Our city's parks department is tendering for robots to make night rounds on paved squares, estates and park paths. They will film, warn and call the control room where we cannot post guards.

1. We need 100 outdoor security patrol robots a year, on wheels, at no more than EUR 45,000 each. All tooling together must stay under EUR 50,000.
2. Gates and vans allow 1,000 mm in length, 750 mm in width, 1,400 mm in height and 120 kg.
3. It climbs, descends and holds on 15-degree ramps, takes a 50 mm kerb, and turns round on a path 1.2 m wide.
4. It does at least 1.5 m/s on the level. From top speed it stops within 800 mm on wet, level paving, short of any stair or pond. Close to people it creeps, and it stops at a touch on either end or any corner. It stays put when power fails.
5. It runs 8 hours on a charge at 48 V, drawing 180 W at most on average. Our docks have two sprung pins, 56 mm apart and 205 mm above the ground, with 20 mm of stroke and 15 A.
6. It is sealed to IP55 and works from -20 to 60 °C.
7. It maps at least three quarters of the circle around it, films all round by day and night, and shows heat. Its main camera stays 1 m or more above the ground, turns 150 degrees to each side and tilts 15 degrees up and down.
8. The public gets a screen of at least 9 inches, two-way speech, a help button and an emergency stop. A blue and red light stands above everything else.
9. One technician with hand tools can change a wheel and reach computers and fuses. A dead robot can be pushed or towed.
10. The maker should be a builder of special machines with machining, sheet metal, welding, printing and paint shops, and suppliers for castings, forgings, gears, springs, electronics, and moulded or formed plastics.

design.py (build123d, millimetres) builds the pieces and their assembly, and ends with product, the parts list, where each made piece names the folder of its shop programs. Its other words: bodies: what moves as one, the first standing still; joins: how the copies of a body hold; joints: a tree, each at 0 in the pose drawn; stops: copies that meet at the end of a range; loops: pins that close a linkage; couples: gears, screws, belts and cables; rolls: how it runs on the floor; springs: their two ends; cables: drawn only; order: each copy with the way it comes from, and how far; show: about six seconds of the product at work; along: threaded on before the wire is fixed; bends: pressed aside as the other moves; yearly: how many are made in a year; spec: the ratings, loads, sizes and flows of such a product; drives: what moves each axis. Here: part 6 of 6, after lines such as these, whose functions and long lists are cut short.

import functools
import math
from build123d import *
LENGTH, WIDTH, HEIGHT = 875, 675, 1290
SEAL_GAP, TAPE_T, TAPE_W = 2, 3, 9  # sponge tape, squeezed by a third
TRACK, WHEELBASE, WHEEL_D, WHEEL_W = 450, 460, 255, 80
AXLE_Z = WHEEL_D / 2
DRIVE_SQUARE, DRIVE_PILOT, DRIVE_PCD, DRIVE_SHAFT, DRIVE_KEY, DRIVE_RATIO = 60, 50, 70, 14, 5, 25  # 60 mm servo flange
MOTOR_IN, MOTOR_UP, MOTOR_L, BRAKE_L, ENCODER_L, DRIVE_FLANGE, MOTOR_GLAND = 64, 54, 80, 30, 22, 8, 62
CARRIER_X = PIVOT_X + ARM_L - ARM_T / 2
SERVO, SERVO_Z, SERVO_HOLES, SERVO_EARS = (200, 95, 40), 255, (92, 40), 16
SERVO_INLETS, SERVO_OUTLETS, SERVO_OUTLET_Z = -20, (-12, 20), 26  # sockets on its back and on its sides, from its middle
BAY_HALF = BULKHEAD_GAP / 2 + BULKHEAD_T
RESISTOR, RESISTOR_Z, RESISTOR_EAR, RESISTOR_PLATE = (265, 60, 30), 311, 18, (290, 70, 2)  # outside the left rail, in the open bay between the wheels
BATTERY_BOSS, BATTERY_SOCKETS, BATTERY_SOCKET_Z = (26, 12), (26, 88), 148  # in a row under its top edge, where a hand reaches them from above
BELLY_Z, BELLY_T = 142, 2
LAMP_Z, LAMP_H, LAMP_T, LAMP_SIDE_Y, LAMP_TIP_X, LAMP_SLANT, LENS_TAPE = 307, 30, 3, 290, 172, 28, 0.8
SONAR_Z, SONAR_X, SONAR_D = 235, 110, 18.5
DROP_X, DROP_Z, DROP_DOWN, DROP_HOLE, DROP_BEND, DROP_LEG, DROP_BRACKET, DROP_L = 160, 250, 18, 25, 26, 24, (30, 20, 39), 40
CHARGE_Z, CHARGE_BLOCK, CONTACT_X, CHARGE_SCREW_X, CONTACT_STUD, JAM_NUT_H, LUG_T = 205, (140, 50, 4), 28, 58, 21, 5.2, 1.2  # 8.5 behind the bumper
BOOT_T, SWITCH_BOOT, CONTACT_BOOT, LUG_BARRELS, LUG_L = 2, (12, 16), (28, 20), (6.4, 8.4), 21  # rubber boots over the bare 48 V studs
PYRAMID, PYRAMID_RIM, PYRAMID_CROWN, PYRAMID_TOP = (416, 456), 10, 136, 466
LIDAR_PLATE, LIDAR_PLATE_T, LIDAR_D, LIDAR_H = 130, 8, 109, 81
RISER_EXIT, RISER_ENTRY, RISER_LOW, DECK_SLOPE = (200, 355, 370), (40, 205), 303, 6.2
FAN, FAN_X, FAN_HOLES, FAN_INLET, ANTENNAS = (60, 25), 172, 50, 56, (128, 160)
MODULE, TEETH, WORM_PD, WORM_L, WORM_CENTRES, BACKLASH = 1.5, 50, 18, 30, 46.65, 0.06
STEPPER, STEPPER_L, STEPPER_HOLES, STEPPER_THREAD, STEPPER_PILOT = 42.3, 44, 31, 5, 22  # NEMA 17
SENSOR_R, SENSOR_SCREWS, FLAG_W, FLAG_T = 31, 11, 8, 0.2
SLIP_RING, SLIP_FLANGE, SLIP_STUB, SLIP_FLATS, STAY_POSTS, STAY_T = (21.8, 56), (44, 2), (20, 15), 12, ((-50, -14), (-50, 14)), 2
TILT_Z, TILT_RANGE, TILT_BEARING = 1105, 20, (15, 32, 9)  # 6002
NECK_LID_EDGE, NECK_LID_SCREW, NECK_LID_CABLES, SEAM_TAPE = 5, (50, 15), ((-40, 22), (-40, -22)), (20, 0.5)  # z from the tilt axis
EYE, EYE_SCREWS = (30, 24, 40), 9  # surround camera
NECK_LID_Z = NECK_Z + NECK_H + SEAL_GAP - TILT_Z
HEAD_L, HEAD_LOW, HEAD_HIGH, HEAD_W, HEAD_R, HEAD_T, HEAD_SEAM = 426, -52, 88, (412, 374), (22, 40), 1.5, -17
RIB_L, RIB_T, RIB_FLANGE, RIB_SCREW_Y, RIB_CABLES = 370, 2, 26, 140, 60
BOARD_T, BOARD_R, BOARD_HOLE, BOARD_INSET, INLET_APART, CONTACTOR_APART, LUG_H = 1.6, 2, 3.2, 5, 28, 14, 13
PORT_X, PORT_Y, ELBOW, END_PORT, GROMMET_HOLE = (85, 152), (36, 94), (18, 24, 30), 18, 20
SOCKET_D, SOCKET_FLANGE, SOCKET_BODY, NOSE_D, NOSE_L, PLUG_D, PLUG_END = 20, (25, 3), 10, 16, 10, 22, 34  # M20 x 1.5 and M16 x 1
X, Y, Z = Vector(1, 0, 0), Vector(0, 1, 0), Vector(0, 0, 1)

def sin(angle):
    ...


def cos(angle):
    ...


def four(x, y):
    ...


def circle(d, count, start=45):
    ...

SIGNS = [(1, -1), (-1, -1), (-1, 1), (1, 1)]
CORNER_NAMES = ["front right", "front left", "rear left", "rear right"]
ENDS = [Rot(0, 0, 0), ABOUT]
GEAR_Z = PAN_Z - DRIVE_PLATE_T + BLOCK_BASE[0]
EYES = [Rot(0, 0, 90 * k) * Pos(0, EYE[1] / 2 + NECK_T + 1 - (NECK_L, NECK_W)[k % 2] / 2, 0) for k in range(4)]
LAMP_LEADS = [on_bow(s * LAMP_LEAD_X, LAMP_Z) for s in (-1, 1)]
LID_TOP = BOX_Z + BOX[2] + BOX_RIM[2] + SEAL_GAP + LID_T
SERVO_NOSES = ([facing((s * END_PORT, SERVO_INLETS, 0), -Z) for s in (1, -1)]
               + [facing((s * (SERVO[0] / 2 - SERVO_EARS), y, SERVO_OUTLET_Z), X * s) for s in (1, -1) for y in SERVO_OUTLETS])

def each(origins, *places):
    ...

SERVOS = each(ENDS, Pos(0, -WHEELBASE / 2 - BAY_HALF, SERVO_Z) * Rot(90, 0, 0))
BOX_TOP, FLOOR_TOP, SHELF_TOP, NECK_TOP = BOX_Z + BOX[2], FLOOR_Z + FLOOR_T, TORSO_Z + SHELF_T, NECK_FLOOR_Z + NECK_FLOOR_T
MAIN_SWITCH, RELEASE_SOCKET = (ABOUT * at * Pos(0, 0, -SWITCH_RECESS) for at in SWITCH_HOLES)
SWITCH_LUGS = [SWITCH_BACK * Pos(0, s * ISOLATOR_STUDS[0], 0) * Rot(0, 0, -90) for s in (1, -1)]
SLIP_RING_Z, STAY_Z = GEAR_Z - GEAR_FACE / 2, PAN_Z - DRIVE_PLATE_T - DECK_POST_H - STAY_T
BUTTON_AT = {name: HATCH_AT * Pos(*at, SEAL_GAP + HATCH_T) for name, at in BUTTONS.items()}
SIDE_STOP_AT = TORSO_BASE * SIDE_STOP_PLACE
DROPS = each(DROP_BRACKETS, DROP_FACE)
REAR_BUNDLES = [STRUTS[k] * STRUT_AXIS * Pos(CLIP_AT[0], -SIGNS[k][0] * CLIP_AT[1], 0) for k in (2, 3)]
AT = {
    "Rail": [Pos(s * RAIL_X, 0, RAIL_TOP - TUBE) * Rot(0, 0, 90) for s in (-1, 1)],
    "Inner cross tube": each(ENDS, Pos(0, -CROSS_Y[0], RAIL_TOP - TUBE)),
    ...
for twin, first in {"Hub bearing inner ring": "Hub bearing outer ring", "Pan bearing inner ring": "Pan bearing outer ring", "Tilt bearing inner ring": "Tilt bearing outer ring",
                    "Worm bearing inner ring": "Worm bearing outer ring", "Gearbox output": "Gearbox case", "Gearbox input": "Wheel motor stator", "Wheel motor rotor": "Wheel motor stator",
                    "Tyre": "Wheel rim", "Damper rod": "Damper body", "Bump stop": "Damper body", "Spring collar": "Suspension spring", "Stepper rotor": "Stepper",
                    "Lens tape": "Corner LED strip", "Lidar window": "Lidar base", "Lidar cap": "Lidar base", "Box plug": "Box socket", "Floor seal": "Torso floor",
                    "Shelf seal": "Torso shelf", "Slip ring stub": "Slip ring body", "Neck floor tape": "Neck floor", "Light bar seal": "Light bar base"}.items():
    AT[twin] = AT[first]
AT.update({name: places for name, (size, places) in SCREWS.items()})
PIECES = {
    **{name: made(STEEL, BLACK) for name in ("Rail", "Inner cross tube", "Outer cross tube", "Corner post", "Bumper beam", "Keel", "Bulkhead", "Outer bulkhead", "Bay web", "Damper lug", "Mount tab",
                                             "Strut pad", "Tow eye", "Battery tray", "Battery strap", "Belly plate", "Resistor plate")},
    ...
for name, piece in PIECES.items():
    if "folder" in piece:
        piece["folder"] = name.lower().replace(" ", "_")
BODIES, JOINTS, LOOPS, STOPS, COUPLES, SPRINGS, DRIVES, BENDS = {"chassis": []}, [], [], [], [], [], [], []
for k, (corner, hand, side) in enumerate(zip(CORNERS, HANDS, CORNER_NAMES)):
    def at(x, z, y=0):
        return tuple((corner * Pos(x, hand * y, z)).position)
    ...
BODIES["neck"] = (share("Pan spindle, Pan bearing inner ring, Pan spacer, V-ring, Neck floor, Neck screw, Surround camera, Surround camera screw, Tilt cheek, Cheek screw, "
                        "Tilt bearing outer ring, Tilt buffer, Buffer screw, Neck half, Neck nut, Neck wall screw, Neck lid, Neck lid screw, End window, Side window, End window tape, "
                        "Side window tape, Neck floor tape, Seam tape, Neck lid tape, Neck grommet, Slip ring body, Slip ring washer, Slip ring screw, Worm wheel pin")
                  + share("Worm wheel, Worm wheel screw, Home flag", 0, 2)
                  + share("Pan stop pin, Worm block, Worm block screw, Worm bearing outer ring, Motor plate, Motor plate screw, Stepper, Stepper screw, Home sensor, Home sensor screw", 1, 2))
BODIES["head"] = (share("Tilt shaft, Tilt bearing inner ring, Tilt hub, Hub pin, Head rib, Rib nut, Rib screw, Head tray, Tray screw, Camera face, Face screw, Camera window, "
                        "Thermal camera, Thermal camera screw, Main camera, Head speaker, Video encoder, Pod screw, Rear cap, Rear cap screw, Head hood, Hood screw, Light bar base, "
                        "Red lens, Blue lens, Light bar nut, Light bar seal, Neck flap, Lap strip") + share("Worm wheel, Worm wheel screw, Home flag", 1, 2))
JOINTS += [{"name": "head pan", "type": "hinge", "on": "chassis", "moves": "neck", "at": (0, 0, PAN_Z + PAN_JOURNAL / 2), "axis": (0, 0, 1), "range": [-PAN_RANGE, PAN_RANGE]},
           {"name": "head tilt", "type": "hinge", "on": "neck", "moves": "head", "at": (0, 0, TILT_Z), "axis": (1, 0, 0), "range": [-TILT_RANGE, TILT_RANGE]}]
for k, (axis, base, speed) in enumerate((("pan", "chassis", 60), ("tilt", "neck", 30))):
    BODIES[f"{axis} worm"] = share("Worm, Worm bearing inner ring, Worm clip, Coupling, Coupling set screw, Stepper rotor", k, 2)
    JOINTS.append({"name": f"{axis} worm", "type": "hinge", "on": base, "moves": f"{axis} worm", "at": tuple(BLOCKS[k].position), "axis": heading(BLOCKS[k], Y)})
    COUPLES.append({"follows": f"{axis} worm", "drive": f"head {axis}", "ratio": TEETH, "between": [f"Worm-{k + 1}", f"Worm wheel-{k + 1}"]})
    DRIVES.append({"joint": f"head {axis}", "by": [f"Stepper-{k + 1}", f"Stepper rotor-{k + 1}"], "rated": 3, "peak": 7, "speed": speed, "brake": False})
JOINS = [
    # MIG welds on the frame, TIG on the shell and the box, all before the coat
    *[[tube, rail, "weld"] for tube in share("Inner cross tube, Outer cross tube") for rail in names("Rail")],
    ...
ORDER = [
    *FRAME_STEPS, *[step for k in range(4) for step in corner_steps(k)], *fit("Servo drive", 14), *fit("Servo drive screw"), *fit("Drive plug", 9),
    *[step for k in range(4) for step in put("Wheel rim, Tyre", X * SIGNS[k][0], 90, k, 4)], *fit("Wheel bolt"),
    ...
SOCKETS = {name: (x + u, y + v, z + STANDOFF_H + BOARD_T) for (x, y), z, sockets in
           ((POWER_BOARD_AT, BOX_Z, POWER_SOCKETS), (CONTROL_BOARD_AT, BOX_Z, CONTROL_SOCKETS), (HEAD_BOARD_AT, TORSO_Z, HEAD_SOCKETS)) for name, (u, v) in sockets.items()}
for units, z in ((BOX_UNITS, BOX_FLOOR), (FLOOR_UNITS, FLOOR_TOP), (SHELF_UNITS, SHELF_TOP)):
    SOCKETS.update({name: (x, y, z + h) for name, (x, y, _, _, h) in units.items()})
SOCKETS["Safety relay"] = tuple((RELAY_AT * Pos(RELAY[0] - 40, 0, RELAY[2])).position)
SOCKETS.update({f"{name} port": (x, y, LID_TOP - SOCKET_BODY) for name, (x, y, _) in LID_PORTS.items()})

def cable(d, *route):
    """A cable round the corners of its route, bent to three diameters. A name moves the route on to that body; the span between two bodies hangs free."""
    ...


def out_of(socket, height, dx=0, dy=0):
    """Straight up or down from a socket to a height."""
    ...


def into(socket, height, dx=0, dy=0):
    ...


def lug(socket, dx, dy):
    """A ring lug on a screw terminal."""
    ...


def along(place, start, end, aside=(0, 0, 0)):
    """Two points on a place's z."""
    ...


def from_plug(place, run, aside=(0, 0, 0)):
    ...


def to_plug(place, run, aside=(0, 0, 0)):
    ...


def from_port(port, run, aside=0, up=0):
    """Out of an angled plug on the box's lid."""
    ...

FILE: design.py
def down_from_port(port, run, height):
    start, turn = from_port(port, run)
    return [start, turn, (turn.X, turn.Y, height)]


def to_lug(place, barrel, run):
    return [(place * Pos(0, -LUG_L - reach, barrel / 2)).position for reach in (run, 0)]


def end_cables(end, side):
    """Lamps, range sensors, bumper and drop sensors of the front (end = -1) or the rear (end = 1): from a plug on the box's lid, side by side over both cross tubes."""
    def lane(k, z=None):
        x, y = -118 - 5 * k, end * 338
        return [*from_port(side, 12, *circle(9, 5)[k]), (x, end * 200, 358), (x, y, 358)] + ([(x, y, z)] if z else [])

    def tail(k, run, dx):
        return along(drops[k], -DROP_L - run, -DROP_L, (dx, 0, 0))

    def to_flank(s):
        return [(s * 290, -345, 262), (s * 290, -40, 262), (s * 290, -40, SONAR_Z), (s * 306, -40, SONAR_Z)]

    tails = [(x, end * 400.6, SONAR_Z) for x in (-113, -105, 105, 113)]
    heads = [(x, end * 376, SONAR_Z) for x, _, _ in tails]
    lamps, drops = (sorted(places, key=lambda at: at.position.X) for places in (each([ENDS[end > 0]], *LAMP_LEADS), DROPS[3:] if end > 0 else DROPS[:3]))
    cables = [cable(4, *lane(4, LAMP_Z - 1.6), *along(lamps[0], -57, 0, (0, 0, -1.6))),
              cable(3, *along(lamps[0], 0, -22, (0, 0, 2)), (-170, end * 387, 338), (170, end * 387, 338), *along(lamps[1], -22, 0)),
              cable(4, *lane(2, SONAR_Z), heads[0], tails[0]), cable(4, tails[1], heads[1], heads[2], tails[2]),
              cable(4, *lane(1, 200), (0, end * 372, 190), (0, end * 414.5, 190), (0, end * 414.5, BELLY_Z)),
              cable(4, *lane(3, 300), *tail(0, 32, -3)), *[cable(4, *tail(k, 14, 3)[::-1], *tail(k + 1, 14, -3)) for k in (0, 1)]]
    if end < 0:
        return cables + [cable(4, tails[3], heads[3], (130, -345, 245), *to_flank(1)), cable(4, *lane(0, 255), *to_flank(-1))]
    return cables + [cable(5, *lane(0), *along(RELEASE_SOCKET, -64, -42))]


def motor_cables(k):
    """Phases and brake, then encoder and Hall sensors: drag-chain cables that hang in a half circle of 40 radius from the drive's side to the sprung motor."""
    (sx, sy), plug, axis, foot = SIGNS[k], SERVO[0] / 2 - SERVO_EARS + PLUG_END, CARRIER_X - MOTOR_IN, AXLE_Z + MOTOR_UP
    drive, motor, gland = sy * (WHEELBASE / 2 + BAY_HALF + SERVO_OUTLET_Z), sy * WHEELBASE / 2, axis + DRIVE_SQUARE / 2 + 4
    return [cable(d, (sx * plug, drive, SERVO_Z + dz), (sx * (plug + 2), drive, SERVO_Z + dz), f"{CORNER_NAMES[k]} carrier", (sx * (face + 2), motor, z), (sx * face, motor, z))
            for d, dz, face, z in zip((6, 5), SERVO_OUTLETS, (gland, axis + 24), (foot + MOTOR_GLAND, foot + MOTOR_L + BRAKE_L + 5))]


def riser(side, du, dv):
    """Under the outer cross tube, through the deck, up the conduit on a rear strut, and in a drip loop into the torso's floor. du and dv place it in its bundle."""
    (x, y, z), bundle = RISER_EXIT, REAR_BUNDLES[side > 0]
    entry, lane = (side * (RISER_ENTRY[0] + dv), RISER_ENTRY[1] - du), side * (x + du)
    return [(lane, 205 - dv, LID_TOP + ELBOW[1] - dv), (lane, 205 - dv, RISER_LOW - dv), (lane, y + dv, RISER_LOW - dv), (lane, y + dv, z + 32),
            *[(bundle * Pos(-dv, side * du, height)).position for height in (44, 178)], (side * 118, 214 - du, 552 + 3 * dv), (*entry, 572 + dv), (*entry, FLOOR_TOP + 26 - du)]


def box_riser(side, du, dv):
    """From a plug on the box's lid, over the inner cross tube."""
    return [*from_port(*(("torso supply", 33) if side < 0 else ("torso signals", 45)), -side * du, -dv), *riser(side, du, dv)]


def to_slip_ring(bearing, r, height):
    return [(r * cos(bearing), r * sin(bearing), z) for z in (height, SLIP_RING_Z - SLIP_FLANGE[1] - SLIP_STUB[1])]


def from_slip_ring(bearing, r):
    """Up the spindle's bore, turning with it."""
    return ["neck", *[(r * cos(bearing), r * sin(bearing), z) for z in (SLIP_RING_Z + SLIP_RING[1] - SLIP_FLANGE[1], NECK_TOP + 22)]]


def through_neck_lid(dx, dy, grommet=0):
    x, y = NECK_LID_CABLES[grommet]
    return [*[(x + dx, y + dy, TILT_Z + z) for z in (-80 if grommet else -50, NECK_LID_Z + 4)], "head"]


def camera_cable(k):
    """From a surround camera up through the neck's lid and the rib, to the head's hub."""
    dx, dy = circle(6, 4, -45)[k]
    slot, lane = (NECK_LID_CABLES[1][1] + dy, TILT_Z + RIB_CABLES - dx), 102 - dy
    return cable(4, "neck", *[(EYES[k] * Pos(0, EYE[1] / 2 + run, NECK_TOP + 22)).position for run in (0, 22)], *through_neck_lid(dx, dy, 1),
                 (70, *slot), (lane, *slot), (lane, 80, TILT_Z + 37 - dx), (lane, 126, TILT_Z + 37 - dx))


def antenna_cable(k):
    x, y = four(*ANTENNAS)[k]
    side, turn = math.copysign(1, y), 66 if x < 0 else 58
    return cable(3, (x, y, SHELF_TOP - 11), (x, y, 724), (-80 if x < 0 else -26, side * 132, 724), (-turn + 14, side * 76, 724), (-turn + 14, side * (turn - 20), 765), (-94, side * (turn - 20), 765))


# Supply. The battery (48 V, 30 Ah) feeds the power board through the main switch and the 60 A fuse. The power button switches the battery's output on, and the battery
# switches it off again when the computers have shut down. The charging contacts go to the battery's charge port, which blocks outward, so they are dead off the dock.
# The battery reports charge, current and temperature on the CAN bus.
#   48 V drive rail, 21 A rated, 42 A peak: power board > contactor > braking chopper > two 30 A fuses > front and rear servo drive, one twin cable and one signal cable each.
#     The chopper's diode lets nothing flow back, so a full or frozen battery is never charged by the wheels. From 56 V it switches the 2.7 ohm resistor on: 21 A, 1160 W.
#   24 V, 5 A, from its converter: safety relay, and through it brakes, contactor coil and both stepper drivers; the head board, with its own 12 V for fans and light bar;
#     the charger of the release battery.
#   12 V, 12 A, from its converter: control board (3 A fuse, and a resetting fuse for each outlet) with lamps, ultrasonic and drop sensors and inertial unit; the torso's fuse block,
#     and from it both computers, recorder, router, switch and, on a lead of its own (5 A), the head's encoder with all cameras and the speaker.
#     The lidar is fed by the switch; display, speaker, microphone array and air sensor by the computers.
#   On patrol the mean is 150 W (electronics and lamps 100, brakes and drives' logic 22, wheels 18, head 10), so 85 per cent of the charge last 8 hours.
# Each wheel motor: a cable for phases and brake and one for encoder and Hall sensors, to its channel of the servo drive (15 A peak).
# Pan and tilt: each stepper with its encoder, and each home sensor, on a cable to the head board, which also switches fans and light bar and reads the help and power buttons.
#   All that goes to neck and head passes the slip ring, on 31 of its 36 ways: tilt stepper with encoder 8, tilt home sensor 3, light bar 4, supply 6 (three for each pole), Ethernet 8,
#   screens 2. The surround cameras turn with the head, and have their supply and network from the hub in its encoder.
# Stop circuit: the two stop buttons, in series, and each bumper edge have a two-channel input of the safety relay; the release socket's cap and RUN take one channel each. When one opens, the relay
#   at once takes the 24 V from the four brakes, the drives' safe-torque-off inputs and the stepper drivers, and drops the contactor. The drive rail feeds none of these.
#   Three of its four monitoring inputs read the contactor's mirror contact, the reset button and RESET. RESET and RUN are the contacts of two relays on the control board,
#   which switch the safety relay's own 24 V; its status output comes back through a divider. RUN open sets the brakes for parking. After a stop button only the reset button resets.
#   On a reset, the relay's contact charges the rail through 33 ohms for half a second before the contactor closes. With one edge still pressed, RESET mutes that edge
#   for two seconds, and the robot backs off at 0.1 m/s; the stop buttons are never muted.
# Drop sensors: each has its own input on the control board, which opens RUN when the ground is missing on the side to which the robot drives.
# Brake release: the socket's cap bridges its channel of the stop circuit and the brakes' supply. A hand grip on a 3 m lead, plugged in instead, leaves both open and, while it is squeezed,
#   feeds the brakes from the release battery, so that a dead robot can be pushed, or towed by its eyes.
# Except for the single 48 V leads, every cable carries its own return. The plugs on boards and on units inside box, torso and head, and the ties that hold the cables every 100 mm, are not drawn
BATTERY_PLUGS = dict(zip(("charge", "plus", "minus", "data"), AT["Battery plug"]))
LUG_Z = lug("inlet", 0, 0).Z
LOWER_STUD, UPPER_STUD = (to_lug(at, LUG_BARRELS[1], run) for at, run in zip(SWITCH_LUGS, (170, 185)))
CABLES = [
    # battery, main switch, charging contacts, braking resistor
    cable(8, *from_plug(BATTERY_PLUGS["plus"], 81), (302, BATTERY_SOCKETS[1], UPPER_STUD[0].Z), *UPPER_STUD),
    cable(8, *down_from_port("plus", 25, LOWER_STUD[0].Z), (LOWER_STUD[0].X, PORT_Y[0], LOWER_STUD[0].Z), *LOWER_STUD),
    cable(8, *down_from_port("minus", 25, 296), (268, -BATTERY_SOCKETS[0], 296), *to_plug(BATTERY_PLUGS["minus"], 47)),
    cable(5, *down_from_port("battery", 31, 296), (262, -BATTERY_SOCKETS[1], 296), *to_plug(BATTERY_PLUGS["data"], 41)),
    *[cable(5, *from_plug(BATTERY_PLUGS["charge"], 92, (0, 0, 3 * s)), (313, 335, 258 + 3 * s), (-s * CONTACT_X, 340, 258 + 3 * s), *to_lug(at, LUG_BARRELS[0], 32 + 3 * s))
      for s, at in zip((-1, 1), AT["Contact lug"])],
    cable(6, *down_from_port("resistor", 23, 250), (-267, -95, 250), (-267, -95, RESISTOR_Z - RESISTOR[1] / 2)),
    # inside the box: 48 V
    cable(8, *out_of("plus port", SOCKETS["Main fuse"][2])), cable(8, lug("inlet", 0, INLET_APART / 2), lug("inlet", 10, 83)), cable(8, lug("inlet", 0, -INLET_APART / 2), *into("minus port", LUG_Z)),
    cable(8, lug("contactor", CONTACTOR_APART / 2, 0), lug("contactor", 24, 18)), cable(8, (66, 14, LUG_Z), (58, 14, LUG_Z)),
    cable(8, lug("contactor", -12, 22), lug("contactor", -CONTACTOR_APART / 2, 0)),
    cable(4, *out_of("Braking chopper", 320, 20, -12), lug("inlet", 0, -INLET_APART / 2) + Z * (320 - LUG_Z), lug("inlet", 0, -INLET_APART / 2)),
    *[cable(4, *out_of("Braking chopper", 318, -20, dy), *into("resistor port", 318, 0, dy)) for dy in (-3, 3)],
    *[cable(4, *out_of("converters", height, dx), *into(name, height, 4, -10)) for name, height, dx in (("24 V converter", 324, -4), ("12 V converter", 328, 4))],
    cable(6, *out_of("front drive", 308), *into("front supply port", 308)),
    cable(6, *out_of("rear drive", 312), *into("rear supply port", 312)),

    # inside the box: 24 V and the stop circuit
    cable(3, *out_of("24 V converter", 320, -12, 10), *into("Safety relay", 320, 10, 24)),
    cable(3, *out_of("24 V converter", 318, -12, -26), *into("Release battery", 318, 10, 30)),
    cable(3, *out_of("precharge", 324), *into("Safety relay", 324, 10, -12)),
    cable(4, *out_of("Safety relay", 328, 10, 0), *into("Contactor", 328)),
    cable(4, *out_of("relay", 312), *into("Safety relay", 312, 10, -30)),
    *[cable(4, *out_of("Safety relay", 314, -10, dy), *into(f"{side} port", 314, 4)) for side, dy in (("front", -36), ("rear", 36))],
    cable(3, *out_of("Release battery", 323, -14, 10), *into("rear port", 323, 0, -5)),
    cable(3, *out_of("Safety relay", 316, 2, -22), *into("front signals port", 316, -3)),
    cable(3, *out_of("Safety relay", 314, 2, 36), *into("rear signals port", 314, -3)),
    cable(3, *out_of("Safety relay", 310, -10, -12), *into("resistor port", 310, 5)),
    cable(5, *out_of("Safety relay", 314, -10, 0), *into("torso supply port", 314, -4)),
    cable(4, *out_of("Safety relay", 320, 10, 12), *into("torso signals port", 320, 0, 3)),
    # inside the box: 12 V and signals
    cable(4, *out_of("12 V converter", 322, -4, -30), *into("supply", 322)),
    *[cable(4, *out_of("12 V converter", 319, -12, dy - 18), *into("torso supply port", 319, 3, dy)) for dy in (-3, 3)],
    *[cable(4, *out_of(side, 305), *into(f"{side} port", 305, -4)) for side in ("front", "rear")],
    cable(3, *out_of("drives", 300, 0, 4), *into("Inertial unit", 300)),
    cable(3, *out_of("drives", 305, 0, -4), *into("front signals port", 305, 3)),
    cable(3, *out_of("drives", 310), *into("rear signals port", 310, 3)),
    cable(3, *out_of("battery", 316), *into("battery port", 316, 0, -3)),
    cable(3, *out_of("battery port", 323, 0, 3), *into("torso supply port", 323, -2, -6)),
    cable(4, *out_of("torso", 320), *into("torso signals port", 320, 0, -3)),
    # servo drives and motors
    *[cable(d, *from_port(f"{side} {lead}", 56), (plug[0].X, plug[0].Y, LID_TOP + ELBOW[1]), *plug)
      for side, servo in zip(("front", "rear"), SERVOS) for lead, d, nose_at in zip(("supply", "signals"), (7, 6), SERVO_NOSES) for plug in [to_plug(servo * nose_at, 40)]],
    *[lead for k in range(4) for lead in motor_cables(k)], *end_cables(-1, "front"), *end_cables(1, "rear"),
    # power and the power button up the left rear strut, data and the stop and reset buttons up the right one
    cable(6, *box_riser(-1, -3.5, 0), (-50, 160, 716), (-50, 92, 716), (-50, 92, 790), *into("power", 790)),
    cable(6, *box_riser(-1, 3.5, 0), (-30, 165, 704), (-8, 100, 704), (-8, 100, 814), *into("Fuse block", 814, 6, 2)),
    cable(3, *box_riser(-1, 0, 5), (-56, 165, 724), (-58, 98, 724), (-58, 98, 812), *along(BUTTON_AT["power"], -62, -42, (-4, 0, 0))),
    cable(5, *box_riser(1, 3.5, 2), (44, 165, 706), (40, 45, 706)),
    cable(4, *box_riser(1, -3.5, 2), (50, 180, 700), (54, 150, 730), (52, 96, 730), (52, 96, 820), (0, 120, 842), tuple((BUTTON_AT["stop"] * Pos(0, 0, -42)).position)),
    cable(3, *along(BUTTON_AT["stop"], -42, -56, (6, 0, 0)), *along(BUTTON_AT["reset"], -56, -42)),
    cable(3, *along(BUTTON_AT["stop"], -42, -60, (0, -2.4, 5.5)), (106, 138, 856), *along(SIDE_STOP_AT, -56, -42)),
    cable(5, (0, 0, PYRAMID_TOP + LIDAR_PLATE_T), (0, 0, 420), (140, 140, 384), *riser(1, 0, -4.4), (34, 160, 714), (36, 110, 714), (58, 50, 724),
          (58, 50, 766), (94, 50, 766)),
    # torso: 12 V from the fuse block, then data
    cable(3, *out_of("Fuse block", 794, -20, 10), *into("Router", 794, 0, 40)),
    cable(3, *out_of("Fuse block", 806, -12, 0), (-114, 116, 806), (-114, -160, 806), *into("Vision module", 806, -44, -16)),
    cable(3, *out_of("Fuse block", 802, 12, -18), (-72, 60, 802), *into("Navigation computer", 802, -64, 30)),
    cable(3, *out_of("Fuse block", 793, 21, -12), *into("Video recorder", 793, -66, -30)),
    cable(3, *out_of("Fuse block", 832, -4, 14), (-70, 142, 832), (112, 142, 832), *into("Ethernet switch", 815, 0, 52)),
    cable(4, *out_of("Navigation computer", 764, 56, 30), (94, 10, 764)),
    cable(4, *out_of("Video recorder", 758, 66, -26), (66, 30, 758), (94, 30, 758)),
    cable(4, *out_of("Ethernet switch", 796, 0, -30), *into("Router", 796, 0, -30)),
    cable(4, *out_of("Ethernet switch", 804, 0, -48), *into("Vision module", 804, 44, 20)),
    cable(6, tuple((AT["Display"][0]).position), tuple((AT["Display"][0] * Pos(0, 0, -45)).position), *into("Vision module", 820, 4, 22)),
    cable(4, (0, -85, 680), (0, -127, 680)),
    *[cable(3, (s * 95, -60, 690), (s * 120, -60, 690), *into(name, 695, 0, 10)) for s, name in ((-1, "Air sensor"), (1, "Microphone array"))],
    cable(4, *out_of("Navigation computer", 780, -40, 54), (-40, 110, 790), (-22, 170, 786), *into("bus", 780)),
    *[cable(3, (s * (FAN_X - 30), 0, 676), (s * 110, 0, 676), (s * 110, 56, 730), (s * 62, 95, 730), (s * 62, 95, 781), *into("lights", 781 + s * 2, s * 2 - 4)) for s in (-1, 1)],
    *[cable(3, tuple((BUTTON_AT[name] * Pos(0, 0, -42)).position), tuple((BUTTON_AT[name] * Pos(0, 0, -60)).position), *into("buttons", 778, dx)) for name, dx in (("help", 3), ("power", -3))],
    *[antenna_cable(k) for k in range(4)],
    cable(5, *out_of("pan", 812), (WORM_CENTRES, -100, 812), (WORM_CENTRES, -100, GEAR_Z - STEPPER / 2)),
    cable(3, *out_of("home", 800, -2), (-6, 80, 870), (0, 55, 870), (0, SENSOR_R + 4, 870)),
    # to the slip ring, and from it to neck and head
    cable(5, *out_of("tilt", 777), *to_slip_ring(315, 7, 777)), cable(5, *from_slip_ring(315, 7), (0, -30, 1038), (0, -100, TILT_Z - 47), (18.4, -100, TILT_Z - 47)),
    cable(3, *out_of("home", 794, 2), (10, 110, 794), *to_slip_ring(45, 7.5, 794)),
    cable(3, *from_slip_ring(45, 7.5), (14, 62, 1020), (54, 62, 1040), (54, 62, TILT_Z), (54, SENSOR_R + 4, TILT_Z)),
    cable(4, *out_of("lights", 772, 5), *to_slip_ring(225, 7.5, 770)),
    cable(4, *from_slip_ring(225, 7.5), *through_neck_lid(2, -4), (45, 2, TILT_Z + 63), (72, 2, TILT_Z + 63), (72, -28, TILT_Z + 73), (0, 0, TILT_Z + 73), (0, 0, TILT_Z + HEAD_HIGH + SEAL_GAP)),
    cable(6, *out_of("Ethernet switch", 803, 0, 40), (-4, 60, 803), *to_slip_ring(135, 6.5, 803)),
    cable(6, *from_slip_ring(135, 6.5), *through_neck_lid(-3.5, 0), (70, 10, TILT_Z + RIB_CABLES), (110, 10, TILT_Z + RIB_CABLES), (110, 80, TILT_Z + 25), (110, 126, TILT_Z + 25)),
    cable(4, *out_of("Fuse block", 810, 6, -14), *to_slip_ring(0, 0, 810)),
    cable(4, *from_slip_ring(0, 0), *through_neck_lid(2, 4), (70, 17, TILT_Z + RIB_CABLES), (122, 17, TILT_Z + RIB_CABLES), (122, 80, TILT_Z + 15), (122, 126, TILT_Z + 15)),
    # inside neck and head
    *[camera_cable(k) for k in range(4)],
    cable(4, "head", (135, 126, TILT_Z - 10), (135, -130, TILT_Z - 10)),
    cable(5, "head", (135, 126, TILT_Z + 30), (135, 90, TILT_Z + 30), (135, -4, TILT_Z + RIB_CABLES), (40, -12, TILT_Z + RIB_CABLES + 4), (-110, -12, TILT_Z + RIB_CABLES), (-110, -55, TILT_Z + 25), (-110, -83, TILT_Z + 25)),
    cable(4, "head", (146, 126, TILT_Z + 20), (146, -105, TILT_Z + 20), (82, -105, TILT_Z + 20), (82, -170, TILT_Z + 20), (21, -170, TILT_Z + 20)),
]


def bump(end=None):
    """The wheels of one end ride up a step."""
    return {f"{side} suspension": 8 * (side.split()[0] == end) for side in CORNER_NAMES}


product = {
    "name": "Outdoor security patrol robot",
    "yearly": 100,
    "pieces": PIECES,
    "bodies": BODIES,
    "joins": JOINS,
    "joints": JOINTS,
    "loops": LOOPS,
    "stops": STOPS,
    "couples": COUPLES,
    "springs": SPRINGS,
    "bends": BENDS,
    "drives": DRIVES,
    "rolls": {"along": [0, -1, 0], "wheels": [[f"{side} wheel", f"Tyre-{k + 1}"] for k, side in enumerate(CORNER_NAMES)]},
    "cables": CABLES,
    "order": ORDER,
    "show": [{"light": True, "seconds": 0.2}, {"move": {"roll": 240, **bump("front")}, "seconds": 0.5}, {"move": {"roll": 240 + WHEELBASE, **bump("rear")}, "seconds": 0.8},
             {"move": {"roll": 850, **bump()}, "seconds": 0.4},
             {"move": {"head pan": 90, "head tilt": 15}, "seconds": 1.5}, {"move": {"head pan": -90, "head tilt": -15}, "seconds": 2},
             {"move": {"head pan": 0, "head tilt": 0, "roll": 1000}, "seconds": 1.2}],
    "spec": {"size": [WIDTH, LENGTH, HEIGHT], "grams": 105000, "volts": 48, "watts": 180, "run_hours": 8, "ip": 55, "use": "vehicle, outdoor", "celsius": [-20, 60]},
}
